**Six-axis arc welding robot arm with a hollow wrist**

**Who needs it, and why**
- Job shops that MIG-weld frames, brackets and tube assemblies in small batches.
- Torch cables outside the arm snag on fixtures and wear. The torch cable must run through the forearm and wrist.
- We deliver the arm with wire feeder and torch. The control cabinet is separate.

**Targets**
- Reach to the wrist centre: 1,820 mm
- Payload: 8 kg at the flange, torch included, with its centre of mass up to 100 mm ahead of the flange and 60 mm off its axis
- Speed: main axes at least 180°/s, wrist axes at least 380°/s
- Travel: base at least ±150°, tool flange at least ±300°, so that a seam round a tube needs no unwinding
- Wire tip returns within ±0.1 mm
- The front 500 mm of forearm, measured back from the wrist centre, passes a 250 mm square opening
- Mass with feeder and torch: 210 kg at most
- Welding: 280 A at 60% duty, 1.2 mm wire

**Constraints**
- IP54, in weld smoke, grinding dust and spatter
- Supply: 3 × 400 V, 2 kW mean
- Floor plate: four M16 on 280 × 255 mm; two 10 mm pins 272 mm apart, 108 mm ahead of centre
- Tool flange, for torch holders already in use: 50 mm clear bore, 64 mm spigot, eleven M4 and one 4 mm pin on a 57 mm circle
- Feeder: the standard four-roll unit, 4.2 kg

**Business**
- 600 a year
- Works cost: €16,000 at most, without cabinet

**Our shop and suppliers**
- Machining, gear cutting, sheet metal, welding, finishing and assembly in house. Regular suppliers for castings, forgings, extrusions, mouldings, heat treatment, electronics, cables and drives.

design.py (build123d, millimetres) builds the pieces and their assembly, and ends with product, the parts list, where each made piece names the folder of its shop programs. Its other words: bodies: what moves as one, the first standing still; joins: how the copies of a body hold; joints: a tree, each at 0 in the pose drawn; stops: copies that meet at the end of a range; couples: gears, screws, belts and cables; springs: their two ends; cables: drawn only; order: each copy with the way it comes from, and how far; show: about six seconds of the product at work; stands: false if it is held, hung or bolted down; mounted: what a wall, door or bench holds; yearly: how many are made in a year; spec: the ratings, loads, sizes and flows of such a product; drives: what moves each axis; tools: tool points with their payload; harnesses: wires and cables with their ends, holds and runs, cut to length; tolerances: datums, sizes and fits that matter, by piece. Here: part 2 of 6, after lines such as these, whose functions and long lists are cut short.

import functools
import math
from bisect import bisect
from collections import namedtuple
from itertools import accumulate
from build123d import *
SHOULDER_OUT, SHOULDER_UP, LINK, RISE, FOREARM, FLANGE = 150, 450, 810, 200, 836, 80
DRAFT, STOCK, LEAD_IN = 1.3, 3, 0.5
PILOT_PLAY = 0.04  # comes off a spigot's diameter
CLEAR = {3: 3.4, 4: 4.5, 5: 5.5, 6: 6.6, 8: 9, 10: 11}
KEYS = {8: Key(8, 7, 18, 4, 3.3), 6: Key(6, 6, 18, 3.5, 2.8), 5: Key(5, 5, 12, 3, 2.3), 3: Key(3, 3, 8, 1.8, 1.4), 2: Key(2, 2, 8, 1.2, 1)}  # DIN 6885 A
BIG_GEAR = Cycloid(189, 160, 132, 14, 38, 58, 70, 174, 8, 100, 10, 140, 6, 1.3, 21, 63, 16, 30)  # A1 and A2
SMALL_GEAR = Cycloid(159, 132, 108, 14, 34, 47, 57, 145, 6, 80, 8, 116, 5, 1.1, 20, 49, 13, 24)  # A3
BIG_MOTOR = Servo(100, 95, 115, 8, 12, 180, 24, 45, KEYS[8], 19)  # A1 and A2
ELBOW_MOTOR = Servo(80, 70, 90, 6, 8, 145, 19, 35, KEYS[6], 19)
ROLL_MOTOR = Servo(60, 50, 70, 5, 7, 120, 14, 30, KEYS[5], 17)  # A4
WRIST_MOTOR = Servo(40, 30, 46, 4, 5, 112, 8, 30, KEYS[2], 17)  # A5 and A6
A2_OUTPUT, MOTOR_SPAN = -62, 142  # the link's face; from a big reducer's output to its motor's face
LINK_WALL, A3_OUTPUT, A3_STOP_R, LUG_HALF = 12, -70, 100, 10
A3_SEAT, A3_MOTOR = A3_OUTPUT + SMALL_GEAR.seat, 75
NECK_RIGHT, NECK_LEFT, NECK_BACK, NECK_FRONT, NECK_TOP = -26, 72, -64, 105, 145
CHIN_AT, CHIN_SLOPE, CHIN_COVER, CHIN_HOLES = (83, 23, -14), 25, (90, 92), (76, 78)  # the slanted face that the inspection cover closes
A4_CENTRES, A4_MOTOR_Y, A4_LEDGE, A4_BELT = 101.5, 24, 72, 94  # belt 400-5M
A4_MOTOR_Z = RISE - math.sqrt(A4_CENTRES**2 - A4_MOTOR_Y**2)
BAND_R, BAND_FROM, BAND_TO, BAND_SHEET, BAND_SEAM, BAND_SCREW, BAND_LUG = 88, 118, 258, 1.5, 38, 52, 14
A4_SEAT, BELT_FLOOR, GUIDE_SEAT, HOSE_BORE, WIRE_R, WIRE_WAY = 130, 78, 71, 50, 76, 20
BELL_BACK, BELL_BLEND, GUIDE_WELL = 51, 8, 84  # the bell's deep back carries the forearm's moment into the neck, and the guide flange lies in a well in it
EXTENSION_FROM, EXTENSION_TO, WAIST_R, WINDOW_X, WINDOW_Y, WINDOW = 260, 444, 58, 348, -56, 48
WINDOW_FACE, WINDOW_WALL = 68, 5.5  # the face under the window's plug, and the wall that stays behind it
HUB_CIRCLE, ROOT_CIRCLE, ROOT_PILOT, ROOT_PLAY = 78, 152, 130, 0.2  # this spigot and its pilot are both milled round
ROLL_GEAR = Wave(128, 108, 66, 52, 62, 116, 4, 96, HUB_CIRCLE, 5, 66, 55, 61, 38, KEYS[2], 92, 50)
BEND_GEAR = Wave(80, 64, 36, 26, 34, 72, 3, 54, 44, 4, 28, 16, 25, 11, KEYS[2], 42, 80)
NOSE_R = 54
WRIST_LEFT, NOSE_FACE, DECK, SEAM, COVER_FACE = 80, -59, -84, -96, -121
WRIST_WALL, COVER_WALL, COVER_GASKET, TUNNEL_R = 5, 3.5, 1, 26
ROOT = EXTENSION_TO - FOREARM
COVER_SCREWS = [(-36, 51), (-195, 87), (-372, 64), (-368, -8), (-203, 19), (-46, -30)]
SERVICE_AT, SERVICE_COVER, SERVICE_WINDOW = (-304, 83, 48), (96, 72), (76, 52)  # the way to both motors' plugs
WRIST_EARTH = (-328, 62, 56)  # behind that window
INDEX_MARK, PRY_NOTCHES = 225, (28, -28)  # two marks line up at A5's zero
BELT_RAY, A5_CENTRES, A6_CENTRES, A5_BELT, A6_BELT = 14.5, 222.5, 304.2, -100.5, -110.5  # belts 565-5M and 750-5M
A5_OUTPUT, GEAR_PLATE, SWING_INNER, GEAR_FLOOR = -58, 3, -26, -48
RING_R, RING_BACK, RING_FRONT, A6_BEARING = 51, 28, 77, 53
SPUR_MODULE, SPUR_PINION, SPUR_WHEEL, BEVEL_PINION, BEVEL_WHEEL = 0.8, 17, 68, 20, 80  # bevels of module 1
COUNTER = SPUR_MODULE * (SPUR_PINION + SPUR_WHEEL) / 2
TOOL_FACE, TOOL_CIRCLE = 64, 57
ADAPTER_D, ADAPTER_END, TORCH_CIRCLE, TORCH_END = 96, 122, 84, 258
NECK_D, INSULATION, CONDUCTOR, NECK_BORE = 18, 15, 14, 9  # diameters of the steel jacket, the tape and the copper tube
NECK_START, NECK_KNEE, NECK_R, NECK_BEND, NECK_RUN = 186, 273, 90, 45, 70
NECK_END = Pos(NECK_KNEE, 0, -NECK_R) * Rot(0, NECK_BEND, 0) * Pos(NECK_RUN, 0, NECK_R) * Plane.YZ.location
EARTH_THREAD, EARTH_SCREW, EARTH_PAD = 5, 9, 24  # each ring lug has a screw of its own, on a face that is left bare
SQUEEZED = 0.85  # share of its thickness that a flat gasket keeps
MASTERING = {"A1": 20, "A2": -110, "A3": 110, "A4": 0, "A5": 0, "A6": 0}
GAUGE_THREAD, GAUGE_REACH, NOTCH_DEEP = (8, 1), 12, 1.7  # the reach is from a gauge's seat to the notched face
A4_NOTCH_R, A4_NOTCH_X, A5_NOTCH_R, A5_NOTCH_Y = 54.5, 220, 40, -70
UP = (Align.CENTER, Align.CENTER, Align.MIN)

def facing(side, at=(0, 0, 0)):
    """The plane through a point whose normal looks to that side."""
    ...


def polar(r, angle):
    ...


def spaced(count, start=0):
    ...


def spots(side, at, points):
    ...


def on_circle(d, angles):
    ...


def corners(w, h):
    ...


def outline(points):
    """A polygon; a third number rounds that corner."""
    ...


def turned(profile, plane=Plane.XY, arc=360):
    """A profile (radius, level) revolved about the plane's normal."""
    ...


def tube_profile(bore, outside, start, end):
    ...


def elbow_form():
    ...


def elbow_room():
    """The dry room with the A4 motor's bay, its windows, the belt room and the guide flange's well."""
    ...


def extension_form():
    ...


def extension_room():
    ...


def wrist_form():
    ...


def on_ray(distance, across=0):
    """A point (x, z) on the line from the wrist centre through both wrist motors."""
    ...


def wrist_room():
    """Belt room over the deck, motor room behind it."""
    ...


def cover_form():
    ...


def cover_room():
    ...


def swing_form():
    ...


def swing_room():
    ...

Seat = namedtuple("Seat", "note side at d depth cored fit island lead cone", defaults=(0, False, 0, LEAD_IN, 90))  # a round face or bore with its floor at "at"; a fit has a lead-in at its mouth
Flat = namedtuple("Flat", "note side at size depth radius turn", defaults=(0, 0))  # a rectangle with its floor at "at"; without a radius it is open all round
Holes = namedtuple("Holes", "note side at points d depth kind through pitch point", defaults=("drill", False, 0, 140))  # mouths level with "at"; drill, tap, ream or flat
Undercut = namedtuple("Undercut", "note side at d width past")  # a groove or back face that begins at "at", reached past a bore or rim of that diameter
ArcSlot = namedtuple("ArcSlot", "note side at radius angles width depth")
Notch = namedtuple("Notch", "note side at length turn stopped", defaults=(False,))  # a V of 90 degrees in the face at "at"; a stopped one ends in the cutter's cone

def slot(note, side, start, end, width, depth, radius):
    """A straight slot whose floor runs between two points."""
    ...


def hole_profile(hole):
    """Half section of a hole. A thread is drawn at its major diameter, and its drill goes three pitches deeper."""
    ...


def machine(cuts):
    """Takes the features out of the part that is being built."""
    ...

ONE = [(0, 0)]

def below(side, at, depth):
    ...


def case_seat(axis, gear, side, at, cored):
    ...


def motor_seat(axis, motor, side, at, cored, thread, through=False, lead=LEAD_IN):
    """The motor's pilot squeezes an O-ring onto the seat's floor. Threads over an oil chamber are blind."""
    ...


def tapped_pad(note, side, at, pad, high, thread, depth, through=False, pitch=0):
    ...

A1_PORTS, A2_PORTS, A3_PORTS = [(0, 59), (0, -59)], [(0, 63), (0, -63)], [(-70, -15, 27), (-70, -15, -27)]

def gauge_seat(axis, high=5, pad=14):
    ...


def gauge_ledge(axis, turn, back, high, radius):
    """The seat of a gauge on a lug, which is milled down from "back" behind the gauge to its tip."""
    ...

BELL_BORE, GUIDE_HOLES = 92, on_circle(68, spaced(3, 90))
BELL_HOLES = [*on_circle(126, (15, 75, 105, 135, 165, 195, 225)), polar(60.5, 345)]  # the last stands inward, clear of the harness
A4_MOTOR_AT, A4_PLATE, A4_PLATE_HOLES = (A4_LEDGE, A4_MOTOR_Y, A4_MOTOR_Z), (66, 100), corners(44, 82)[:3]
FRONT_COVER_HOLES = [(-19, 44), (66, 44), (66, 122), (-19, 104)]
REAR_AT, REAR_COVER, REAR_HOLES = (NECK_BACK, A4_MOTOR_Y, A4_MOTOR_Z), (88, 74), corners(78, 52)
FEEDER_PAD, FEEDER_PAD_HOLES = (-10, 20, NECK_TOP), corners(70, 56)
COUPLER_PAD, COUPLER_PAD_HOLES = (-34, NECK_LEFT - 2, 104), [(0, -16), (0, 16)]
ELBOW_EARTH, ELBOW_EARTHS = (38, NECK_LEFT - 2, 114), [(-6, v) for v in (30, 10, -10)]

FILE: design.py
ELBOW_CUTS = [
    *case_seat("A3", SMALL_GEAR, "-Y", (0, A3_SEAT, 0), 118),
    Seat("room for the crank gears", "-Y", (0, -11.5, 0), 126, 10, 40),
    Flat("A3 motor face", "+Y", (0, A3_MOTOR, 0), (100, 100), 5),
    *motor_seat("A3", ELBOW_MOTOR, "+Y", (0, A3_MOTOR, 0), 40, 15, True),
    Flat("coupler bracket pad", "+Y", COUPLER_PAD, (40, 72), 3, 6.5),
    Holes("coupler bracket screws", "+Y", COUPLER_PAD, COUPLER_PAD_HOLES, 5, 11, "tap", True),
    Flat("earth pad", "+Y", ELBOW_EARTH, (52, 82), 3, 6.5),
    Holes("earth screws", "+Y", ELBOW_EARTH, ELBOW_EARTHS, EARTH_THREAD, 11, "tap", True),
    *gauge_ledge("A3", 180 - MASTERING["A3"], 10, 32, 5.5),
    Flat("front face", "+X", (NECK_FRONT, 0, 158), (184, 270), 7),
    Seat("belt room", "+X", (BELT_FLOOR, 0, RISE), BELL_BORE, NECK_FRONT - BELT_FLOOR, 44, True),
    Seat("guide tube bore", "+X", (62, 0, RISE), 60, BELT_FLOOR - 62, 44, True),
    Flat("motor ledge", "+X", (A4_LEDGE, A4_MOTOR_Y, 103), (72, 112), NECK_FRONT - A4_LEDGE, 8.5),
    Flat("throat of the belt room", "+X", (BELT_FLOOR, 20, 160), (24, 30), NECK_FRONT - BELT_FLOOR, 8.5),  # open between both runs, so that the endless belt goes in
    *[Flat("way of the belt", "+X", (A4_BELT - 7, y, z), (long, 22), NECK_FRONT - A4_BELT + 7, 8.5, turn) for y, z, long, turn in ((-16, 154, 76, -68), (36, 168, 52, -84))],
    Holes("A4 flange screws", "+X", (NECK_FRONT, 0, RISE), BELL_HOLES, 6, 14, "tap"),
    Holes("guide flange screws", "+X", (BELT_FLOOR, 0, RISE), GUIDE_HOLES, 4, 12, "tap", True),
    Holes("lower motor plate screws", "+X", A4_MOTOR_AT, A4_PLATE_HOLES[:2], 5, 10, "tap", True),
    Holes("upper motor plate screw", "+X", A4_MOTOR_AT, A4_PLATE_HOLES[2:], 5, 10, "tap"),
    Holes("front cover screws", "+X", (NECK_FRONT, 0, 0), FRONT_COVER_HOLES, 4, 9, "tap"),
    Seat("way of the wrist harness", "+X", (BELL_BACK + 8, WIRE_R, RISE), WIRE_WAY, NECK_FRONT - BELL_BACK - 8),
    Undercut("guide flange face", "-X", (GUIDE_SEAT - 8, 0, RISE), 80, 8, 60),
    Flat("rear face", "-X", (NECK_BACK, 24, 106), (116, 100), 5, 10.5),
    Holes("rear cover screws", "-X", REAR_AT, REAR_HOLES, 4, 9, "tap"),
    *[cut for port in A3_PORTS for cut in (*tapped_pad("A3 oil port", "-X", port, 16, 10, 10, 10, pitch=1), Holes("A3 oil way", "-X", port, ONE, 6, 20, through=True))],
    Flat("feeder pad", "+Z", (-21, 23, NECK_TOP), (116, 122), 5, 10.5),
    Holes("feeder bracket screws", "+Z", FEEDER_PAD, FEEDER_PAD_HOLES, 6, 16, "tap", True),
    Flat("inspection face", "chin", CHIN_AT, (104, 124), 4, 10.5),
    Holes("inspection cover screws", "chin", CHIN_AT, [*corners(*CHIN_HOLES), (-CHIN_HOLES[0] / 2, 0), (CHIN_HOLES[0] / 2, 0)], 4, 9, "tap"),
]


def make_elbow_housing():
    with BuildPart() as elbow:
        add(elbow_form())
        add(elbow_room(), mode=Mode.SUBTRACT)
        machine(ELBOW_CUTS)
    return elbow.part


HUB_HOLES, ROOT_HOLES, EXTENSION_FLANGE = on_circle(HUB_CIRCLE, spaced(8, 22.5)), on_circle(ROOT_CIRCLE, spaced(8, 22.5)), 12
FIXED_CLIP_AT, TURNING_CLIP_AT = -38, -70  # both ends of the A4 cable loop
FIXED_CLIP, TURNING_CLIP = polar(WIRE_R, FIXED_CLIP_AT), polar(WIRE_R, TURNING_CLIP_AT)
HUB_DOWEL, ROOT_DOWEL = polar(45.5, 12), polar(ROOT_CIRCLE / 2, 90)  # they carry A4's zero on to the wrist
EXTENSION_CUTS = [
    Flat("rear face", "-X", (EXTENSION_FROM, 0, 0), (190, 190), 6),
    Seat("hub pilot", "-X", (EXTENSION_FROM + 15, 0, 0), ROLL_GEAR.spigot, 15, 52, True),
    Undercut("inner screw face", "-X", (EXTENSION_FROM + EXTENSION_FLANGE, 0, 0), 92, 4, ROLL_GEAR.spigot),
    Holes("hub screws", "-X", (EXTENSION_FROM, 0, 0), HUB_HOLES, CLEAR[6], 14, through=True),
    *[slot("way of the wrist harness", "-X", (EXTENSION_FROM + depth, *polar(*start)), (EXTENSION_FROM + depth, *polar(*stop)), 18, depth, 8.5)
      for start, stop, depth in (((69, -36), (60, -10), 15), ((75, -52), (70, -32), 7))],
    Holes("hub dowel", "-X", (EXTENSION_FROM, *HUB_DOWEL), ONE, 4, 5.5, "ream"),
    Holes("loop clip", "-X", (EXTENSION_FROM, *TURNING_CLIP), ONE, 4, 9, "tap"),
    Flat("spigot face", "+X", (EXTENSION_TO + 2.5, 0, 0), (190, 190), 6),
    Seat("front face", "+X", (EXTENSION_TO, 0, 0), 186, 3, island=ROOT_PILOT - ROOT_PLAY),
    Undercut("outer screw face", "+X", (EXTENSION_TO - EXTENSION_FLANGE, 0, 0), 138, 6, 2 * BAND_R),
    Holes("wrist screws", "+X", (EXTENSION_TO, 0, 0), ROOT_HOLES, CLEAR[6], EXTENSION_FLANGE, through=True),
    Holes("wrist dowel", "+X", (EXTENSION_TO, *ROOT_DOWEL), ONE, 4, 5, "ream"),
    Seat("window face", "-Y", (WINDOW_X, WINDOW_Y - 2, 0), WINDOW_FACE, 8),
    Seat("window", "-Y", (WINDOW_X, WINDOW_Y + 12, 0), WINDOW, 14),
]


def make_arm_extension():
    with BuildPart() as spool:
        add(extension_form())
        add(extension_room(), mode=Mode.SUBTRACT)
        machine(EXTENSION_CUTS)
    return spool.part


def wave_holes(gear):
    return on_circle(gear.circle, spaced(12))


def on_deck(distance, across=0):
    x, z = on_ray(distance, across)
    return x, DECK, z


WRIST_PLATE, WRIST_PLATE_HOLES, MOTOR_PLATE = (78, 44), [(-30, -11), (30, 11)], 5
TENSION_AT, TENSION_BLOCK, TENSION_HOLES = A5_CENTRES - 48, (10, 26, 8), [(0, -8), (0, 8)]
WRIST_WIRES, BUSH_D, BUSH_FROM, BUSH_TO = polar(45, 30), 60, ROOT + 3, ROOT + 14
SERVICE_HOLES = corners(SERVICE_COVER[0] - 10, SERVICE_COVER[1] - 10)
WRIST_CUTS = [
    Flat("cover face", "-Y", (-170, SEAM, 15), (470, 220), 5),
    Seat("A5 reducer face", "-Y", (0, DECK, 0), BEND_GEAR.flange + 4, 4, 56),
    Seat("A5 reducer bore", "-Y", (0, NOSE_FACE + 3, 0), BEND_GEAR.body, NOSE_FACE + 3 - DECK, 56, True),
    Holes("A5 reducer screws", "-Y", (0, DECK, 0), wave_holes(BEND_GEAR), BEND_GEAR.screw, 10, "tap"),
    Flat("motor plate seat", "-Y", on_deck(238), (188, 47), 4, 6.5, -BELT_RAY),
    Flat("motor plate seat", "-Y", on_deck(330, -3), (34, 41), 4, 6.5, -BELT_RAY),
    Holes("motor plate screws", "-Y", (0, DECK, 0), [on_ray(c - u, v) for c in (A5_CENTRES, A6_CENTRES) for u, v in WRIST_PLATE_HOLES], 4, 9, "tap", True),
    Holes("tension block screws", "-Y", (0, DECK, 0), [on_ray(TENSION_AT, v) for _, v in TENSION_HOLES], 3, 9, "tap", True),
    Holes("cover screws", "-Y", (0, SEAM, 0), COVER_SCREWS, 4, 10, "tap"),
    Flat("pry pocket", "-Y", (COVER_SCREWS[4][0], SEAM + 12, 3), (22, 12), 12, 5.5),
    Seat("nose face", "+Y", (0, NOSE_FACE, 0), 146, 5, 60),
    Seat("room for the notch ring", "+Y", (0, A5_NOTCH_Y - 4.5, 0), 2 * A5_NOTCH_R + 3, NOSE_FACE - A5_NOTCH_Y + 4.5, BEND_GEAR.body - 2),
    Flat("service cover face", "+Y", SERVICE_AT, (SERVICE_COVER[0] + 10, SERVICE_COVER[1] + 10), 3, 10.5),
    Flat("service window", "+Y", below("+Y", SERVICE_AT, 11), SERVICE_WINDOW, 11, 8.5),
    Holes("service cover screws", "+Y", SERVICE_AT, SERVICE_HOLES, 4, 11, "tap"),
    *tapped_pad("earth screw in the service window", "+Y", WRIST_EARTH, 18, 3, EARTH_THREAD, 11, True),
    Notch("index mark", "+Y", *spots("+Y", (0, NOSE_FACE, 0), [polar(NOSE_R, INDEX_MARK)]), 30, INDEX_MARK, True),
    Flat("root face", "-X", (ROOT, 0, 0), (190, 190), 5),
    Seat("root pilot", "-X", (ROOT + 3, 0, 0), ROOT_PILOT, 3, 44, True),
    Seat("seat of the guide bush", "-X", (BUSH_TO, 0, 0), BUSH_D, BUSH_TO - BUSH_FROM, 44, True),
    Seat("room for the guide tube's end", "-X", (BUSH_TO + 4, 0, 0), 55, 4, 44),
    Seat("torch cable bore", "-X", (ROOT + 34, 0, 0), HOSE_BORE, ROOT + 30 - BUSH_TO, 44),
    Holes("dowel", "-X", (ROOT, *ROOT_DOWEL), ONE, 4, 5.5, "ream"),
    Holes("root screws", "-X", (ROOT, 0, 0), ROOT_HOLES, 6, 10, "tap"),
    Holes("way of the wrist harness", "-X", (ROOT + 3, *WRIST_WIRES), ONE, WIRE_WAY + 4, 37, through=True),
    *gauge_seat("A5", 7, 20),
]


def make_wrist_body():
    with BuildPart() as wrist:
        add(wrist_form())
        add(wrist_room(), mode=Mode.SUBTRACT)
        machine(WRIST_CUTS)
    return wrist.part


COVER_GRIP, COVER_RIM = 17, SEAM - SQUEEZED * COVER_GASKET
COVER_CUTS = [
    Flat("rim", "+Y", (-167, COVER_RIM, 29), (460, 184), 5),
    *[Flat("pry notch", "+Y", *spots("+Y", (0, COVER_RIM - 2, 0), [polar(NOSE_R + 2.5, a)]), (8, 16), 2, 3.2, a) for a in PRY_NOTCHES],
    Holes("screws", "-Y", (0, COVER_FACE, 0), COVER_SCREWS, 8, SEAM - COVER_FACE - COVER_GRIP, "flat"),
    Holes("screws", "-Y", (0, SEAM - COVER_GRIP, 0), COVER_SCREWS, CLEAR[4], COVER_GRIP, through=True),
]


def make_belt_cover():
    with BuildPart() as cover:
        add(cover_form())
        add(cover_room(), mode=Mode.SUBTRACT)
        machine(COVER_CUTS)
    return cover.part


SWING_FACE, SWING_HEADS = A5_OUTPUT + GEAR_PLATE, -36
SWING_HOLES = on_circle(BEND_GEAR.out_circle, range(75, 300, 30))
PLATE_SCREWS, PLATE_DOWEL, AXLE, AXLE_END, PINION_FLOOR, INPUT_SEAT = [(0, 28), (0, -28)], (-34, 0), 5, -25.5, -32.7, 13
SWIVEL_X, SWIVEL_HEADS, SWIVEL_SCREWS = 34, 43.5, [(0, -7), (0, 7)]  # two screws draw the torch's rotary coupling against its bore
INNER_SEAL, INNER_SEAL_AT, CROWN_FLOOR, CROWN_ROOM, SHIM = (55, 63, 5), 38, 41, 84, 0.5
A6_SHOULDER = A6_BEARING - SHIM  # a shim on it sets how deep the whole flange, with its crown wheel, meshes
A6_RING, A6_BEARING_END, A6_THREAD, A6_THREAD_FROM = 90, A6_BEARING + 13, (92, 1), 69.5  # the bearing's outer ring and the nut that clamps it
GREASE_PORTS = [(47, 4, 49.5), (47, 20, 44.5)]
SWING_CUTS = [
    Flat("gear plate face", "-Y", (14, SWING_FACE, 0), (140, 116), 4),
    Seat("room for the spur wheel", "-Y", (COUNTER, GEAR_FLOOR, 0), 58, GEAR_FLOOR - SWING_FACE),
    Seat("room for the spur pinion", "-Y", (0, GEAR_FLOOR, 0), 20, GEAR_FLOOR - SWING_FACE),
    Seat("bearing seat 13 H6", "-Y", (0, GEAR_FLOOR + 5, 0), INPUT_SEAT, 5, 0, True),
    Seat("relief for the inner ring", "-Y", (0, GEAR_FLOOR + 6, 0), 10, 1),
    Seat("room for the bevel pinion", "-Y", (COUNTER, PINION_FLOOR, 0), 24, PINION_FLOOR - GEAR_FLOOR),
    Holes("axle", "-Y", (COUNTER, PINION_FLOOR, 0), ONE, AXLE, 11, "ream", True),
    Holes("dowel", "-Y", (0, SWING_FACE, 0), [PLATE_DOWEL], 4, 7, "ream"),
    Holes("gear plate screws", "-Y", (0, SWING_FACE, 0), PLATE_SCREWS, 3, 7, "tap"),
    Holes("A5 output screws", "+Y", (0, SWING_INNER, 0), SWING_HOLES, 8, SWING_INNER - SWING_HEADS, "flat"),
    Holes("A5 output screws", "+Y", (0, SWING_HEADS, 0), SWING_HOLES, CLEAR[4], SWING_HEADS - SWING_FACE, through=True),
    Holes("swivel screws", "+Y", (SWIVEL_X, RING_R, 0), SWIVEL_SCREWS, 8, RING_R - SWIVEL_HEADS, "flat"),
    Holes("swivel screws", "+Y", (SWIVEL_X, SWIVEL_HEADS, 0), SWIVEL_SCREWS, CLEAR[4], 21, through=True),
    Notch("index mark", "+Y", *spots("+Y", (0, SWING_INNER - 0.6, 0), [polar(32, INDEX_MARK)]), 20, INDEX_MARK),
    Seat("front face", "+X", (RING_FRONT, 0, 0), 2 * RING_R + 8, 4, 76),
    Seat("core of the nut's thread, rough", "+X", (A6_BEARING_END + 1, 0, 0), A6_RING + 0.5, RING_FRONT - A6_BEARING_END - 1, 76),
    Seat("A6 bearing seat", "+X", (A6_SHOULDER, 0, 0), A6_RING, A6_BEARING_END + 1 - A6_SHOULDER, 76, True, lead=0),
    Seat("room for the crown wheel", "+X", (CROWN_FLOOR, 0, 0), CROWN_ROOM, A6_SHOULDER - CROWN_FLOOR, 42),
    Seat("seat of the inner seal", "+X", (INNER_SEAL_AT, 0, 0), INNER_SEAL[1], CROWN_FLOOR - INNER_SEAL_AT, 42, True, lead=0.3),
    Seat("torch cable bore", "+X", (24, 0, 0), HOSE_BORE, INNER_SEAL_AT - 24, 42, True, lead=0.3),
    Undercut("thread relief", "+X", (A6_THREAD_FROM, 0, 0), A6_THREAD[0] + 0.4, 2, A6_RING),
    *[cut for at in GREASE_PORTS for cut in tapped_pad("grease port", "+Z", at, 7, 5, 4, 10, True)],
    *gauge_seat("A6", pad=18),
]


def make_swing_housing():
    with BuildPart() as swing:
        add(swing_form())
        add(swing_room(), mode=Mode.SUBTRACT)
        machine(SWING_CUTS)
        add(turned([(0, A6_BEARING_END + 0.5), (A6_RING / 2, A6_BEARING_END + 0.5), (A6_RING / 2 + 0.5, A6_BEARING_END + 1), (A6_RING / 2 + 0.5, A6_THREAD_FROM - 1),
                    (A6_THREAD[0] / 2, A6_THREAD_FROM - 1), (A6_THREAD[0] / 2, RING_FRONT), (0, RING_FRONT)], Plane.YZ), mode=Mode.SUBTRACT)  # the bearing's lead-in and the nut's thread
    return swing.part


# ---------------------------------------------------------------- turned pieces: outside and inside as (diameter, level), rising along z

Round = namedtuple("Round", "outside inside")


def lathe(shape):
    """Revolves a turned piece; a bore that stops short of an end is blind."""
    outer = [(d / 2, z) for d, z in shape.outside]
    inner = [(d / 2, z) for d, z in shape.inside]
    start = [] if inner and inner[0][1] == outer[0][1] else [(0, outer[0][1])]
    end = [] if inner and inner[-1][1] == outer[-1][1] else [(0, outer[-1][1])]
    revolve(Plane.XZ * outline([*outer, *end, *inner[::-1], *start]), Axis.Z)


def plain_bore(d, start, end, edge=LEAD_IN):
    return [(d + 2 * edge, start), (d, start + edge), (d, end - edge), (d + 2 * edge, end)]


BAND_SEAT = 2 * (BAND_R - BAND_SHEET)
BAND_SCREWS = [180 - BAND_SEAM + half + step for half in (0, 180) for step in (BAND_SCREW, 180 - BAND_SCREW)]
A4_FLANGE = Round([(BELL_BORE - 1, NECK_FRONT - 3), (BELL_BORE - PILOT_PLAY, NECK_FRONT - 2.5), (BELL_BORE - PILOT_PLAY, NECK_FRONT), (2 * BAND_R + 2, NECK_FRONT), (2 * BAND_R + 4, NECK_FRONT + 1),
                   (2 * BAND_R + 4, BAND_FROM - 1), (2 * BAND_R + 2, BAND_FROM), (BAND_SEAT, BAND_FROM), (BAND_SEAT, A4_SEAT - 1), (BAND_SEAT - 2, A4_SEAT)],
                  [(85, NECK_FRONT - 3), (85, A4_SEAT - 5), (ROLL_GEAR.body, A4_SEAT - 5), (ROLL_GEAR.body, A4_SEAT - LEAD_IN), (ROLL_GEAR.body + 1, A4_SEAT)])
FRONT_SHEET, FRONT_GASKET, REBATE_R, REBATE_WIDE = 3, 2, 84, 13  # the elbow's front cover and its gasket reach up behind the flange
FRONT_SEAT = NECK_FRONT + SQUEEZED * FRONT_GASKET
REBATE_DEEP = FRONT_SEAT + FRONT_SHEET + 0.3 - NECK_FRONT
A4_FLANGE_CUTS = [
    Holes("bell screws", "+Z", (0, 0, A4_SEAT), BELL_HOLES, 11, 12, "flat"),
    Holes("bell screws", "+Z", (0, 0, A4_SEAT - 12), BELL_HOLES, CLEAR[6], A4_SEAT - 12 - NECK_FRONT, through=True),
    Holes("reducer screws", "+Z", (0, 0, A4_SEAT), wave_holes(ROLL_GEAR), ROLL_GEAR.screw, 12, "tap"),
    ArcSlot("way of the wrist harness", "+Z", (0, 0, NECK_FRONT - 0.5), WIRE_R - 0.5, (-18, 0), 17, A4_SEAT - NECK_FRONT + 0.5),
    Holes("way of the key to the motor plate", "+Z", (A4_MOTOR_Y, A4_MOTOR_Z - RISE, A4_SEAT), A4_PLATE_HOLES[2:], 9, A4_SEAT - NECK_FRONT, through=True),
    Holes("loop clip", "+Z", (*FIXED_CLIP, A4_SEAT), ONE, 4, 9, "tap"),
    ArcSlot("rebate for the front cover", "-Z", (0, 0, NECK_FRONT + REBATE_DEEP), REBATE_R + REBATE_WIDE / 2, (30, 108), REBATE_WIDE, REBATE_DEEP),
]
Radial = namedtuple("Radial", "angles radius level d depth kind through", defaults=("tap", True))  # holes drilled toward the axis in a jig
BAND_TAPS = Radial(BAND_SCREWS, BAND_SEAT / 2, (BAND_FROM + A4_SEAT) / 2, 4, 8, through=False)


def radial_planes(holes, out=0):
    return [Plane((*polar(holes.radius + out, a), holes.level), (0, 0, 1), (*polar(1, a), 0)) for a in holes.angles]


def cross_drill(holes):
    hole = turned(hole_profile(Holes("", "", (), (), holes.d, holes.depth, holes.kind, holes.through, point=118)))
    add([plane * hole for plane in radial_planes(holes)], mode=Mode.SUBTRACT)


def make_a4_flange():
    with BuildPart() as flange:
        lathe(A4_FLANGE)
        machine(A4_FLANGE_CUTS)
        cross_drill(BAND_TAPS)
    return flange.part


A4_OUTPUT, HUB_GRIP = A4_SEAT + ROLL_GEAR.flange_to, 40
A4_BEARING, A4_BEARING_AT, A4_GROOVE = (100, 125, 13), 237, (96.5, 3.15)  # a second bearing shares the forearm's tilting moment with the reducer's own; groove DIN 471
A4_BEARING_END = A4_BEARING_AT + A4_BEARING[2]
A4_HUB = Round([(95, A4_OUTPUT), (96, A4_OUTPUT + 0.5), (96, A4_NOTCH_X - 12), (2 * A4_NOTCH_R, A4_NOTCH_X - 5.5), (2 * A4_NOTCH_R, A4_NOTCH_X + 5.5), (105, A4_NOTCH_X + 7.5), (105, A4_BEARING_AT),
                (A4_BEARING[0] + 0.01, A4_BEARING_AT), (A4_BEARING[0] + 0.01, EXTENSION_FROM - 0.5), (A4_BEARING[0] - 1, EXTENSION_FROM), (ROLL_GEAR.spigot - PILOT_PLAY, EXTENSION_FROM),
                (ROLL_GEAR.spigot - PILOT_PLAY, EXTENSION_FROM + 4.5), (ROLL_GEAR.spigot - 1, EXTENSION_FROM + 5)],
               [(ROLL_GEAR.spigot + 1, A4_OUTPUT), (ROLL_GEAR.spigot, A4_OUTPUT + LEAD_IN), (ROLL_GEAR.spigot, A4_OUTPUT + 3), (58, A4_OUTPUT + 3), (58, EXTENSION_FROM + 5)])
ROLL_HOLES = on_circle(HUB_CIRCLE, spaced(8))
A4_HUB_CUTS = [
    Holes("output screws", "+Z", (0, 0, EXTENSION_FROM), ROLL_HOLES, 9.5, EXTENSION_FROM - A4_OUTPUT - HUB_GRIP, "flat"),
    Holes("output screws", "-Z", (0, 0, A4_OUTPUT), ROLL_HOLES, CLEAR[5], HUB_GRIP, through=True),
    Holes("extension screws", "+Z", (0, 0, EXTENSION_FROM), HUB_HOLES, 6, 15, "tap"),
    Holes("dowel", "+Z", (*HUB_DOWEL, EXTENSION_FROM), ONE, 4, 5, "ream"),
    Notch("A4 zero notch", "+X", (A4_NOTCH_R, 0, A4_NOTCH_X), 16, 90),
]


def make_a4_hub():
    with BuildPart() as hub:
        lathe(A4_HUB)
        add(turned(tube_profile(A4_GROOVE[0], A4_BEARING[1], A4_BEARING_END, A4_BEARING_END + A4_GROOVE[1])), mode=Mode.SUBTRACT)
        machine(A4_HUB_CUTS)
    return hub.part


# The cup is centred on the A4 reducer and held by its screws; the second bearing floats in its mouth
CUP_D, CUP_FROM, CUP_END = 132, A4_OUTPUT - ROLL_GEAR.flange_from, A4_BEARING_END + 1
CUP_FLOOR = CUP_FROM + 6
BEARING_CUP = Round([(CUP_D - 1, CUP_FROM), (CUP_D, CUP_FROM + 0.5), (CUP_D, A4_NOTCH_X - 9), (CUP_D + 2, A4_NOTCH_X - 8), (CUP_D + 2, A4_NOTCH_X + 8), (CUP_D, A4_NOTCH_X + 9), (CUP_D, CUP_END - 0.5), (CUP_D - 1, CUP_END)],
                    [(ROLL_GEAR.body + 1, CUP_FROM), (ROLL_GEAR.body, CUP_FROM + LEAD_IN), (ROLL_GEAR.body, CUP_FLOOR), (A4_BEARING[1] - 1, CUP_FLOOR), (A4_BEARING[1] - 1, A4_BEARING_AT - 1),
                     (A4_BEARING[1], A4_BEARING_AT - 1), (A4_BEARING[1], CUP_END - LEAD_IN), (A4_BEARING[1] + 1, CUP_END)])
BEARING_CUP_CUTS = [Holes("reducer screws", "-Z", (0, 0, CUP_FROM), wave_holes(ROLL_GEAR), CLEAR[ROLL_GEAR.screw], CUP_FLOOR - CUP_FROM, through=True), *gauge_seat("A4", 1)]


def make_bearing_cup():
    with BuildPart() as cup:
        lathe(BEARING_CUP)
        machine(BEARING_CUP_CUTS)
    return cup.part


GUIDE_D, GUIDE_MOUTH, GUIDE_FROM, GUIDE_TO = 53, 52, 58, FOREARM + BUSH_TO + 3  # it draws out to the rear, which frees the A4 belt

GUIDE_FLANGE = Round([(58, GUIDE_MOUTH), (59, GUIDE_MOUTH + 0.5), (59, GUIDE_SEAT - 4), (78, GUIDE_SEAT - 4), (78, GUIDE_SEAT), (60 - PILOT_PLAY, GUIDE_SEAT), (60 - PILOT_PLAY, BELT_FLOOR + 4.5), (59, BELT_FLOOR + 5)],
                     [(56, GUIDE_MOUTH), (52, GUIDE_MOUTH + 1.5), (HOSE_BORE, GUIDE_MOUTH + 4), (HOSE_BORE, GUIDE_FROM), (GUIDE_D + 0.1, GUIDE_FROM), (GUIDE_D + 0.1, BELT_FLOOR + 4.5), (GUIDE_D + 1.1, BELT_FLOOR + 5)])
GUIDE_FLANGE_CUTS = [Holes("screws", "+Z", (0, 0, GUIDE_SEAT), GUIDE_HOLES, CLEAR[4], 4, through=True)]


def make_guide_flange():
    with BuildPart() as flange:
        lathe(GUIDE_FLANGE)
        machine(GUIDE_FLANGE_CUTS)
    return flange.part


def make_guide_tube():
    with BuildPart() as tube:
        with BuildSketch(Plane.XY.offset(GUIDE_FROM)):
            Circle(GUIDE_D / 2)
            Circle(HOSE_BORE / 2, mode=Mode.SUBTRACT)
        extrude(amount=GUIDE_TO - GUIDE_FROM)
    return tube.part


# The bush in the wrist's root carries the guide tube's far end, and its felt ring keeps weld dust out of the forearm
FELT_D, FELT_WIDE = 58, 4
GUIDE_BUSH = Round([(BUSH_D - 0.9, BUSH_FROM), (BUSH_D + 0.1, BUSH_FROM + 0.5), (BUSH_D + 0.1, BUSH_TO - 0.3), (BUSH_D - 0.5, BUSH_TO)],
                   [(GUIDE_D + 2.4, BUSH_FROM), (GUIDE_D + 0.4, BUSH_FROM + 1), (GUIDE_D + 0.4, BUSH_TO - FELT_WIDE), (FELT_D, BUSH_TO - FELT_WIDE), (FELT_D, BUSH_TO)])


def make_guide_bush():
    with BuildPart() as bush:
        lathe(GUIDE_BUSH)
    return bush.part


# The ring turns with the swing housing under the gauge on the wrist's nose; its z is the distance to the right of the wrist centre
RING_HOLES, NOTCH_RING_END = on_circle(73, spaced(3, 90)), 3.5 - A5_NOTCH_Y
NOTCH_RING = Round([(2 * A5_NOTCH_R - 1, -A5_OUTPUT), (2 * A5_NOTCH_R, 0.5 - A5_OUTPUT), (2 * A5_NOTCH_R, NOTCH_RING_END - 0.5), (2 * A5_NOTCH_R - 1, NOTCH_RING_END)],
                   plain_bore(BEND_GEAR.body + 1.5, -A5_OUTPUT, NOTCH_RING_END))
NOTCH_RING_CUTS = [Holes("screws", "-Z", (0, 0, -A5_OUTPUT), [(u, -v) for u, v in RING_HOLES], 3, 6.5, "tap"), Notch("A5 zero notch", "+X", (A5_NOTCH_R, 0, (NOTCH_RING_END - A5_OUTPUT) / 2), 18, 90)]


def make_notch_ring():
    with BuildPart() as ring:
        lathe(NOTCH_RING)
        machine(NOTCH_RING_CUTS)
    return ring.part


TOOL_HOLES, TOOL_PIN = on_circle(TOOL_CIRCLE, spaced(12, 90)[1:]), polar(TOOL_CIRCLE / 2, 90)
A6_JOURNAL, OUTER_SEAL, FLANGE_BACK = 60, (70, 85, 7), INNER_SEAL_AT + 0.5
CROWN_THREAD, CROWN_NUT_FROM, CROWN_SEAT, RELIEF = (58, 1), 43.5, 47.5, 1.5  # the nut clamps crown wheel and inner ring
HOLLOW_FLANGE = Round([(INNER_SEAL[0] - 1, FLANGE_BACK), (INNER_SEAL[0], FLANGE_BACK + 1), (INNER_SEAL[0], CROWN_NUT_FROM), (CROWN_THREAD[0] - 1, CROWN_NUT_FROM), (CROWN_THREAD[0], CROWN_NUT_FROM + 0.5),
                       (CROWN_THREAD[0], CROWN_SEAT + RELIEF), (A6_JOURNAL - 0.4, CROWN_SEAT + RELIEF), (A6_JOURNAL, CROWN_SEAT + RELIEF + 0.2), (A6_JOURNAL, A6_BEARING_END), (OUTER_SEAL[0], A6_BEARING_END),
                       (OUTER_SEAL[0], RING_FRONT - 1), (OUTER_SEAL[0] - 1, RING_FRONT), (TOOL_FACE - PILOT_PLAY, RING_FRONT), (TOOL_FACE - PILOT_PLAY, FLANGE - 0.4), (TOOL_FACE - 0.8, FLANGE)],
                      plain_bore(HOSE_BORE, FLANGE_BACK, FLANGE, 0.3))
HOLLOW_FLANGE_CUTS = [Holes("tool screws", "+Z", (0, 0, FLANGE), TOOL_HOLES, 4, 8, "tap"), Holes("tool pin", "+Z", (0, 0, FLANGE), [TOOL_PIN], 4, 5, "ream")]
CROWN_PIN = Radial((0,), A6_JOURNAL / 2, 50.9, 3, (A6_JOURNAL - HOSE_BORE) / 2 + 0.5, "ream")


def thread_relief(thread, shoulder):
    """The groove under a shoulder into which an outside thread runs out."""
    add(turned(tube_profile(thread[0] - 1.4 * thread[1], thread[0] + 1, shoulder - RELIEF, shoulder)), mode=Mode.SUBTRACT)


def make_hollow_flange():
    with BuildPart() as flange:
        lathe(HOLLOW_FLANGE)
        thread_relief(CROWN_THREAD, CROWN_SEAT + RELIEF)
        machine(HOLLOW_FLANGE_CUTS)
        cross_drill(CROWN_PIN)
    return flange.part


CROWN_NUT = Round([(64, CROWN_NUT_FROM), (64.6, CROWN_NUT_FROM + 0.3), (64.6, CROWN_SEAT)], [(CROWN_THREAD[0], CROWN_NUT_FROM), (CROWN_THREAD[0], CROWN_SEAT)])
CROWN_NUT_CUTS = [Flat("slot for the spanner", "-Z", (*polar(35, a), CROWN_NUT_FROM + 2), (9, 5), 2, 2.1, -a) for a in spaced(4, 45)]
BEARING_NUT = Round([(A6_RING - 1, A6_BEARING_END), (A6_RING - PILOT_PLAY, A6_BEARING_END + 0.5), (A6_RING - PILOT_PLAY, A6_THREAD_FROM - 0.5), (A6_THREAD[0], A6_THREAD_FROM + 0.5), (A6_THREAD[0], RING_FRONT)],
                    [(75, A6_BEARING_END), (75, RING_FRONT - OUTER_SEAL[2]), (OUTER_SEAL[1], RING_FRONT - OUTER_SEAL[2]), (OUTER_SEAL[1], RING_FRONT - LEAD_IN), (OUTER_SEAL[1] + 1, RING_FRONT)])  # it holds the outer seal
BEARING_NUT_CUTS = [Holes("holes for a pin spanner", "-Z", (0, 0, A6_BEARING_END), on_circle(81, spaced(4)), 3, RING_FRONT - OUTER_SEAL[2] - A6_BEARING_END, through=True)]


def make_crown_nut():
    with BuildPart() as nut:
        lathe(CROWN_NUT)
        machine(CROWN_NUT_CUTS)
    return nut.part


def make_bearing_nut():
    with BuildPart() as nut:
        lathe(BEARING_NUT)
        machine(BEARING_NUT_CUTS)
    return nut.part


def key_outline(key):
    with BuildSketch() as sketch:
        SlotOverall(key.long, key.wide, rotation=90)
    return sketch.sketch


def key_floor(unit):
    """Where the key lies in the shaft of a motor, of a strain wave unit or of A6."""
    return facing("+X", (unit.shaft / 2 - unit.key.in_shaft, 0, unit.key_at))


def keyway_floor(bore, key):
    return bore / 2 + key.in_hub


def cut_keyway(bore, key, start, end):
    floor = keyway_floor(bore, key)
    extrude(Pos(floor / 2, 0, start) * outline(corners(floor, key.wide)), end - start, dir=(0, 0, 1), mode=Mode.SUBTRACT)


BACKLASH, SPUR_BACKLASH, BEVEL_BACKLASH = 0.06, 0.02, 0.01  # off each gear's teeth; the two pairs of A6 leave the flange 3 minutes of arc


def gear_outline(module, teeth, backlash=BACKLASH, tip=1.0):
    """Involute teeth of 20 degrees, the first on +x."""
    pitch, angle = module * teeth / 2, math.radians(20)
    base, root, top = pitch * math.cos(angle), pitch - 1.25 * module, pitch + tip * module
    involute = lambda a: math.tan(a) - a
    half = lambda r: math.degrees((math.pi * module / 2 - backlash) / (2 * pitch) + involute(angle) - involute(math.acos(min(base / r, 1))))
    low = max(base, root)
    with BuildSketch() as sketch:
        with BuildLine():
            for a in spaced(teeth):
                for way in (-1, 1):
                    ThreePointArc(*[polar(r, a + way * half(r)) for r in (low, (low + top) / 2, top)])
                    if low > root:
                        Line(polar(root, a + way * half(low)), polar(low, a + way * half(low)))
                Line(polar(top, a - half(top)), polar(top, a + half(top)))
                Line(polar(root, a + half(low)), polar(root, a + 360 / teeth - half(low)))
        make_face()
    return sketch.sketch


def cut_teeth(module, teeth, start, end, backlash=BACKLASH):
    with BuildSketch() as gaps:
        Circle(module * (teeth / 2 + 2))
        add(gear_outline(module, teeth, backlash, 1.1), mode=Mode.SUBTRACT)
    extrude(Plane.XY.offset(start) * gaps.sketch, end - start, dir=(0, 0, 1), mode=Mode.SUBTRACT)


# Input pinions, from the motor's face: a keyed sleeve, a slim stem and the teeth
Pinion = namedtuple("Pinion", "motor gear span")
BIG_PINION, SMALL_PINION = Pinion(BIG_MOTOR, BIG_GEAR, MOTOR_SPAN), Pinion(ELBOW_MOTOR, SMALL_GEAR, A3_MOTOR - A3_OUTPUT)
SLEEVE_FROM, PINION_FACE, KEYWAY_TO = 8, 11, 30


def pinion_end(pinion):
    return pinion.span - pinion.gear.length + PINION_FACE - 1


def pinion_shape(pinion):
    shaft, reach, teeth, end = pinion.motor.shaft, pinion.motor.reach, pinion.gear.pinion, pinion_end(pinion)
    return Round([(shaft + 11, SLEEVE_FROM), (shaft + 12, SLEEVE_FROM + 0.5), (shaft + 12, reach + 3), (teeth - 3, reach + 7), (teeth - 3, end - PINION_FACE - 6), (teeth + 2, end - PINION_FACE),
                  (teeth + 2, end - 0.5), (teeth + 1, end)],
                 [(shaft + 1, SLEEVE_FROM), (shaft, SLEEVE_FROM + LEAD_IN), (shaft, reach), (CLEAR[6], reach), (CLEAR[6], end)])


def make_pinion(pinion):
    with BuildPart() as part:
        lathe(pinion_shape(pinion))
        cut_keyway(pinion.motor.shaft, pinion.motor.key, 0, KEYWAY_TO)
        cut_teeth(1, pinion.gear.pinion, pinion_end(pinion) - PINION_FACE - 6, pinion_end(pinion))
    return part.part


def make_shoulder_pinion():
    return make_pinion(BIG_PINION)


def make_elbow_pinion():
    return make_pinion(SMALL_PINION)


# The A6 input shaft and spur wheel; their z is the distance to the right of the wrist centre
SPUR_FROM, SPUR_TO, OUTER_BEARING = 48.6, 54.4, 100
K5 = 0.005  # on the journal in the 686 bearing
A6_SHAFT = Round([(5.4 + K5, 43), (6 + K5, 43.3), (6 + K5, 48), (8, 48), (8, SPUR_FROM), (SPUR_MODULE * (SPUR_PINION + 2), SPUR_FROM), (SPUR_MODULE * (SPUR_PINION + 2), SPUR_TO + 0.4), (11, SPUR_TO + 0.4),
                  (11, OUTER_BEARING), (10, OUTER_BEARING), (10, 114.5), (9, 115)], [])
KeyedEnd = namedtuple("KeyedEnd", "shaft key key_at")
A6_SHAFT_END = KeyedEnd(10, KEYS[3], 110)
A6_KEYWAY = Flat("keyway", "+X", tuple(key_floor(A6_SHAFT_END).origin), (KEYS[3].wide, KEYS[3].long), KEYS[3].in_shaft, 1.45)
# The wheel slips onto the bevel pinion's hub and is keyed and bonded there: a press would close the needle bearing's seat under it
BEVEL_HUB, HUB_PLAY, END_PLAY, WHEEL_KEY, WHEEL_TURN = 16, 0.02, 0.03, KEYS[2]._replace(long=6), 180 / SPUR_WHEEL
HUB_END = -SWING_FACE - SHIM - END_PLAY
KEYED_HUB = KeyedEnd(BEVEL_HUB, WHEEL_KEY, SPUR_TO - WHEEL_KEY.long / 2)
AXLE_GRIP = 0.02  # the axle's inner end is pressed into the housing; the rest is the needles' race, ground h5, and reaches through the gear plate
COUNTER_AXLE = Round([(AXLE + AXLE_GRIP - 0.6, -AXLE_END), (AXLE + AXLE_GRIP, 0.3 - AXLE_END), (AXLE + AXLE_GRIP, -PINION_FLOOR), (AXLE, -PINION_FLOOR), (AXLE, -A5_OUTPUT - 0.4), (AXLE - 0.6, -A5_OUTPUT - 0.1)], [])
A6_WHEEL = Round([(SPUR_MODULE * (SPUR_WHEEL + 2), SPUR_FROM), (SPUR_MODULE * (SPUR_WHEEL + 2), SPUR_TO)], plain_bore(BEVEL_HUB, SPUR_FROM, SPUR_TO, 0.3))


def make_a6_input_shaft():
    with BuildPart() as shaft:
        lathe(A6_SHAFT)
        cut_teeth(SPUR_MODULE, SPUR_PINION, SPUR_FROM, SPUR_TO + 0.4, SPUR_BACKLASH)
        machine([A6_KEYWAY])
    return shaft.part


def make_a6_spur_wheel():
    with BuildPart() as wheel:
        lathe(A6_WHEEL)
        cut_keyway(BEVEL_HUB, WHEEL_KEY, SPUR_FROM, SPUR_TO)
        cut_teeth(SPUR_MODULE, SPUR_WHEEL, SPUR_FROM, SPUR_TO, SPUR_BACKLASH)
    return wheel.part


def make_counter_axle():
    with BuildPart() as axle:
        lathe(COUNTER_AXLE)
    return axle.part


# Keyed pulleys for round-tooth belts of 5 mm pitch. Each has one flange, and the two of a belt have them on opposite sides
Pulley = namedtuple("Pulley", "teeth bore key wide hub hub_long nose lip", defaults=(0, 0, 0, 0))  # a nose or a lip keeps a ring of the 6800 bearing
PULLEYS = {"A4 motor pulley": Pulley(30, ROLL_MOTOR.shaft, ROLL_MOTOR.key, 11, 28, 9), "A4 pulley": Pulley(48, ROLL_GEAR.shaft, ROLL_GEAR.key, 11, 73, 9),
           "A5 motor pulley": Pulley(24, WRIST_MOTOR.shaft, WRIST_MOTOR.key, 7, 20, 6.5), "A5 pulley": Pulley(24, BEND_GEAR.shaft, BEND_GEAR.key, 7, lip=17),
           "A6 motor pulley": Pulley(14, WRIST_MOTOR.shaft, WRIST_MOTOR.key, 7, 20, 9), "A6 pulley": Pulley(42, A6_SHAFT_END.shaft + 0.02, A6_SHAFT_END.key, 7, nose=2)}
BELT_PITCH, BELT_CORD, BELT_BACK, GROOVE, GROOVE_DEEP = 5, 0.57, 1.7, 3.2, 2.1


def pulley_d(pulley):
    return round(pulley.teeth * BELT_PITCH / math.pi - 2 * BELT_CORD, 2)


def pulley_shape(pulley):
    d, back, end = pulley_d(pulley), -2 if pulley.lip else -1, pulley.wide + pulley.nose
    start = back - pulley.hub_long
    hub = [(pulley.hub - 1, start), (pulley.hub, start + 0.5), (pulley.hub, back)] if pulley.hub else []
    nose = [(12.6, pulley.wide), (12.6, end)] if pulley.nose else []
    bore = plain_bore(pulley.bore, start, end, 0.3)
    if pulley.lip:
        bore[:2] = [(pulley.lip, start), (pulley.lip, -1), (pulley.bore, -1)]
    return Round([*hub, (round(d + 6), back), (round(d + 6), 0), (d, 0), (d, pulley.wide - LEAD_IN), (d - 2 * LEAD_IN, pulley.wide), *nose], bore)


def pulley_screws(pulley):
    """Two set screws keep it in place: in the hub, or else sunk under the roots of two grooves."""
    if pulley.hub:
        return Radial((120, 240), pulley.hub / 2, -1 - pulley.hub_long / 2, 4, (pulley.hub - pulley.bore) / 2 + 1)
    return Radial((120, 240), pulley_d(pulley) / 2, pulley.wide / 2, 3 if pulley.lip else 4, (pulley_d(pulley) - pulley.bore) / 2 + 1)


def pulley_holes(pulley):
    """A deep hole is drilled free down to the last 10 mm of thread."""
    taps = pulley_screws(pulley)
    free = taps.depth - 11
    return [taps._replace(d=taps.d + 0.2, depth=free, kind="drill", through=False), taps._replace(radius=taps.radius - free, depth=11)] if free > 0 else [taps]


def make_pulley(pulley):
    with BuildPart() as part:
        lathe(pulley_shape(pulley))
        with BuildSketch():
            with PolarLocations(pulley_d(pulley) / 2 - GROOVE_DEEP + 3, pulley.teeth):
                SlotOverall(6, GROOVE)
        extrude(amount=pulley.wide, mode=Mode.SUBTRACT)
        cut_keyway(pulley.bore, pulley.key, -2 - pulley.hub_long, pulley.wide + pulley.nose)
        for holes in pulley_holes(pulley):
            cross_drill(holes)
    return part.part


def make_a4_motor_pulley():
    return make_pulley(PULLEYS["A4 motor pulley"])


def make_a4_pulley():
    return make_pulley(PULLEYS["A4 pulley"])


def make_a5_motor_pulley():
    return make_pulley(PULLEYS["A5 motor pulley"])


def make_a5_pulley():
    return make_pulley(PULLEYS["A5 pulley"])


def make_a6_motor_pulley():
    return make_pulley(PULLEYS["A6 motor pulley"])


def make_a6_pulley():
    return make_pulley(PULLEYS["A6 pulley"])


# The mastering probe clamps on the gauge's head and presses the feeler down
GAUGE_HIGH, GAUGE_STUD, GAUGE_FLOOR, FEELER, FEELER_HEAD, FEELER_LIFT, FEELER_FLAT = 8, 7, 1, 3, 6.5, 1, 0.4
FEELER_TIP, FEELER_STROKE, FEELER_GROOVE = FEELER_LIFT - GAUGE_REACH, FEELER_LIFT + NOTCH_DEEP - FEELER_FLAT / 2, (2.3, 0.65)  # groove DIN 6799
ZERO_GAUGE = Round([(GAUGE_THREAD[0] - 1, -GAUGE_STUD), (GAUGE_THREAD[0], 0.5 - GAUGE_STUD), (GAUGE_THREAD[0], 0), (12, 0), (12, GAUGE_HIGH - 0.5), (11, GAUGE_HIGH)],
                   [(FEELER, -GAUGE_STUD), (FEELER, GAUGE_FLOOR), (5.5, GAUGE_FLOOR), (5.5, GAUGE_HIGH)])
GAUGE_HOLES = Holes("holes for a pin spanner", "+Z", (0, 0, GAUGE_HIGH), on_circle(8.4, (0, 180)), 1.5, 2.5, point=118)
FEELER_PIN = Round([(FEELER_FLAT, FEELER_TIP), (FEELER - 0.03, FEELER_TIP + 2.2), (FEELER - 0.03, FEELER_HEAD), (5.3, FEELER_HEAD), (5.3, GAUGE_HIGH)], [])
SPRING_D, SPRING_WIRE, SPRING_FREE, SPRING_FITTED = 4.5, 0.3, 8, FEELER_HEAD - GAUGE_FLOOR


def make_zero_gauge():
    with BuildPart() as gauge:
        lathe(ZERO_GAUGE)
        thread_relief(GAUGE_THREAD, 0)
        machine([GAUGE_HOLES])
    return gauge.part


def make_feeler_pin():
    with BuildPart() as pin:
        lathe(FEELER_PIN)
        add(turned(tube_profile(FEELER_GROOVE[0], FEELER + 1, -GAUGE_STUD - FEELER_GROOVE[1], -GAUGE_STUD)), mode=Mode.SUBTRACT)
    return pin.part


def make_gauge_spring():
    return turned(tube_profile(SPRING_D - 2 * SPRING_WIRE, SPRING_D, 0, SPRING_FITTED))


TENSION_CUTS = [Holes("screws", "+Z", (0, 0, TENSION_BLOCK[2]), TENSION_HOLES, CLEAR[3], TENSION_BLOCK[2], through=True),
                Holes("tension screw", "+X", (TENSION_BLOCK[0] / 2, 0, 3.5), ONE, 4, TENSION_BLOCK[0], "tap", True)]


def make_tension_block():
    with BuildPart() as part:
        Box(*TENSION_BLOCK, align=UP)
        machine(TENSION_CUTS)
    return part.part


# ---------------------------------------------------------------- torch

ADAPTER_FLOOR, ADAPTER_BORE, TORCH_HOLES, TORCH_COLLAR, SWIVEL_ROOM = FLANGE + 6, 72, on_circle(TORCH_CIRCLE, spaced(6)), 140, 170
BODY_FROM, BODY_PILOT, WELL_FLOOR, ADAPTER_DOWEL, BODY_DOWEL = 130, 64, 137, polar(TORCH_CIRCLE / 2, 90), polar(TORCH_CIRCLE / 2, 270)
SOCKET_D, SOCKET_BACK, SOCKET_END, LINER_D, LINER_END, NUT_FROM, NUT_END, NUT_THREAD = 20, 160, 204, 24, 207.5, 238, 267, (30, 1.5)
CONE_D, CONE_FROM, CONE_TO, CONE_TAPER, NUT_FLOOR = 21, 215, 236, 3.5, 232.5  # the neck's seat, 1 in 3.5


def cone_at(level):
    return CONE_D + (level - CONE_FROM) / CONE_TAPER, level


TORCH_ADAPTER = Round([(ADAPTER_D, FLANGE - 2), (ADAPTER_D + 4, FLANGE), (ADAPTER_D + 4, FLANGE + 9), (ADAPTER_D, FLANGE + 11), (ADAPTER_D, ADAPTER_END - 1), (ADAPTER_D - 2, ADAPTER_END)],
                      [(TOOL_FACE + 0.6, FLANGE - 2), (TOOL_FACE, FLANGE - 1.7), (TOOL_FACE, FLANGE), (48, FLANGE), (48, ADAPTER_FLOOR), (ADAPTER_BORE, ADAPTER_FLOOR), (ADAPTER_BORE, ADAPTER_END - LEAD_IN), (ADAPTER_BORE + 1, ADAPTER_END)])
TORCH_ADAPTER_CUTS = [
    Holes("body screws", "+Z", (0, 0, ADAPTER_END), TORCH_HOLES, 5, 14, "tap"),
    Holes("dowel", "+Z", (*ADAPTER_DOWEL, ADAPTER_END), ONE, 4, 6, "ream"),
    Holes("flange screws", "-Z", (0, 0, FLANGE), [(u, -v) for u, v in TOOL_HOLES], CLEAR[4], ADAPTER_FLOOR - FLANGE, through=True),
    Holes("pin", "-Z", (*TOOL_PIN, FLANGE), ONE, 4.1, ADAPTER_FLOOR - FLANGE, through=True),
]
SPANNER_HOLES = Radial(spaced(12, 15), ADAPTER_D / 2, FLANGE + 16, 7, 4, "drill", False)


def make_torch_adapter():
    with BuildPart() as adapter:
        lathe(TORCH_ADAPTER)
        machine(TORCH_ADAPTER_CUTS)
        cross_drill(SPANNER_HOLES)
    return adapter.part


# The ring and a bush under each screw keep the torch's body off the robot's earth
INSULATING_RING = Round([(ADAPTER_BORE - 1.1, ADAPTER_END - 4), (ADAPTER_BORE - 0.1, ADAPTER_END - 3.5), (ADAPTER_BORE - 0.1, ADAPTER_END), (98, ADAPTER_END), (100, ADAPTER_END + 1), (100, BODY_FROM)],
                        [(56, ADAPTER_END - 4), (56, BODY_FROM - 4.5), (BODY_PILOT, BODY_FROM - 4.5), (BODY_PILOT, BODY_FROM - LEAD_IN), (BODY_PILOT + 1, BODY_FROM)])
INSULATING_RING_CUTS = [Holes("screws", "+Z", (0, 0, BODY_FROM), TORCH_HOLES, CLEAR[5], BODY_FROM - ADAPTER_END, through=True),
                        Holes("dowel of the body", "+Z", (*BODY_DOWEL, BODY_FROM), ONE, 4, 4.5, "ream"), Holes("dowel of the adapter", "-Z", (*ADAPTER_DOWEL, ADAPTER_END), ONE, 4, 4.5, "ream")]
TORCH_BODY = Round([(BODY_PILOT - 1.1, BODY_FROM - 4), (BODY_PILOT - 0.1, BODY_FROM - 3.5), (BODY_PILOT - 0.1, BODY_FROM), (100, BODY_FROM), (100, TORCH_COLLAR - 3), (88, TORCH_COLLAR), (88, 168),
                    (82, 171), (78, 190), (50, TORCH_END - 4), (43, TORCH_END)],
                   [(52, BODY_FROM - 4), (44, BODY_FROM + 2), (44, SWIVEL_ROOM), (LINER_D, SWIVEL_ROOM), (LINER_D, LINER_END), (CONE_D, LINER_END), cone_at(CONE_FROM), cone_at(NUT_FLOOR),
                    (NUT_THREAD[0] - NUT_THREAD[1], NUT_FLOOR), (NUT_THREAD[0] - NUT_THREAD[1], NUT_FROM - 2.5), (NUT_THREAD[0], NUT_FROM - 2.5), (NUT_THREAD[0], TORCH_END)])
TORCH_BODY_CUTS = [Holes("screw wells", "+Z", (0, 0, 205), TORCH_HOLES, 12, 205 - WELL_FLOOR, "flat"),
                   Holes("insulating bushes", "-Z", (0, 0, BODY_FROM), TORCH_HOLES, 7.1, WELL_FLOOR - BODY_FROM, through=True),
                   Holes("dowel", "-Z", (*BODY_DOWEL, BODY_FROM), ONE, 4, 6, "ream")]
AIMING_PIN = Radial((0,), 31, 229, 4, 20, "ream")


def make_insulating_ring():
    with BuildPart() as ring:
        lathe(INSULATING_RING)
        machine(INSULATING_RING_CUTS)
    return ring.part


def make_torch_body():
    with BuildPart() as torch:
        lathe(TORCH_BODY)
        machine(TORCH_BODY_CUTS)
        cross_drill(AIMING_PIN)
    return torch.part


# The neck plugs in from the front. The nut draws the cone on its jacket into the body, which takes its heat, and the pin aims it
SWIVEL_PIN, JACKET_FROM, JACKET_SHORT = 14, SOCKET_END + 5, 3
POWER_SOCKET = Round([(SOCKET_D - 1, SOCKET_BACK), (SOCKET_D, SOCKET_BACK + 0.5), (SOCKET_D, SOCKET_END - 0.5), (SOCKET_D - 1, SOCKET_END)],
                     [(SWIVEL_PIN + 1, SOCKET_BACK), (SWIVEL_PIN, SOCKET_BACK + LEAD_IN), (SWIVEL_PIN, SOCKET_BACK + 20), (NECK_BORE, SOCKET_BACK + 20), (NECK_BORE, NECK_START),
                      (CONDUCTOR + 0.1, NECK_START), (CONDUCTOR + 0.1, SOCKET_END - 0.5), (CONDUCTOR + 1.1, SOCKET_END)])
SOCKET_LINER = Round([(LINER_D + 0.1, SWIVEL_ROOM - 2), (LINER_D + 0.1, LINER_END - 0.5), (LINER_D - 0.9, LINER_END)], [(SOCKET_D + 0.5, SWIVEL_ROOM - 2), (SOCKET_D + 0.5, LINER_END)])
NECK_CONE = Round([cone_at(CONE_FROM), cone_at(CONE_TO), (cone_at(CONE_TO)[0], NUT_FROM)], plain_bore(NECK_D + 0.1, CONE_FROM, NUT_FROM, 0.3))
AIMING_SLOT = slot("slot for the aiming pin", "+X", (10, 0, CONE_FROM - 2), (10, 0, AIMING_PIN.level + 1), AIMING_PIN.d + 0.02, 4, 1.9)
NECK_NUT = Round([(NUT_THREAD[0] - 2, NUT_FROM), (NUT_THREAD[0], NUT_FROM + 1), (NUT_THREAD[0], TORCH_END), (27, TORCH_END + 1.5), (27, NUT_END - 1), (25, NUT_END)],
                 [(22, NUT_FROM), (22, NUT_END - 4), (NECK_D + 0.4, NUT_END - 4), (NECK_D + 0.4, NUT_END)])  # its short land passes the bend
NUT_HOLES = Radial(spaced(4), 13.5, TORCH_END + 5, 3, 2.5, "drill", False)  # for a pin spanner


def make_power_socket():
    with BuildPart() as socket:
        lathe(POWER_SOCKET)
    return socket.part


def make_socket_liner():
    with BuildPart() as liner:
        lathe(SOCKET_LINER)
    return liner.part


def make_neck_cone():
    with BuildPart() as cone:
        lathe(NECK_CONE)
        machine([AIMING_SLOT])
    return cone.part


def make_neck_nut():
    with BuildPart() as nut:
        lathe(NECK_NUT)
        cross_drill(NUT_HOLES)
    return nut.part


def neck_tube(outside, bore, start, short=0):
    """One of the neck's three layers."""
    with BuildPart() as tube:
        with BuildLine(Plane.XZ):
            feed = Line((start, 0), (NECK_KNEE, 0))
            bend = JernArc(feed @ 1, feed % 1, NECK_R, -NECK_BEND)
            Line(bend @ 1, bend @ 1 + (bend % 1) * (NECK_RUN - short))
        with BuildSketch(Plane.YZ.offset(start)):
            Circle(outside / 2)
            Circle(bore / 2, mode=Mode.SUBTRACT)
        sweep()
    return tube.part


def make_swan_neck():  # the conductor
    with BuildPart() as neck:
        add(neck_tube(CONDUCTOR, NECK_BORE, NECK_START))
        with Locations(NECK_END):
            Hole(5, HOLDER_STUB + 2)  # M10 x 1 for the tip holder
    return neck.part


def make_neck_insulation():
    return neck_tube(INSULATION, CONDUCTOR, SOCKET_END)


def make_neck_jacket():
    return neck_tube(NECK_D, INSULATION, JACKET_FROM, JACKET_SHORT)


SEAT_FROM, SEAT_END, HOLDER_STUB, HOLDER_END, NOZZLE_FROM, NOZZLE_END, WIRE_END = -15, 12, 11, 60, 14, 96, 110  # from the conductor's end
NOZZLE_THREAD, INSULATOR_FROM, INSULATOR_END, INSULATOR_BORE, GUARD_D, GUARD_LONG = (NECK_D, 1), 4.5, 26, 10.2, 16.6, 9
NOZZLE_SEAT = Round([(21, SEAT_FROM), (22, SEAT_FROM + 0.5), (22, SEAT_END - 0.5), (21, SEAT_END)],
                    [(NECK_D, SEAT_FROM), (NECK_D, -JACKET_SHORT), (NECK_D - 1, -JACKET_SHORT), (NECK_D - 1, INSULATOR_FROM - 2), (NECK_D, INSULATOR_FROM - 2), (NECK_D, SEAT_END)])  # tapped M18 x 1 at both ends
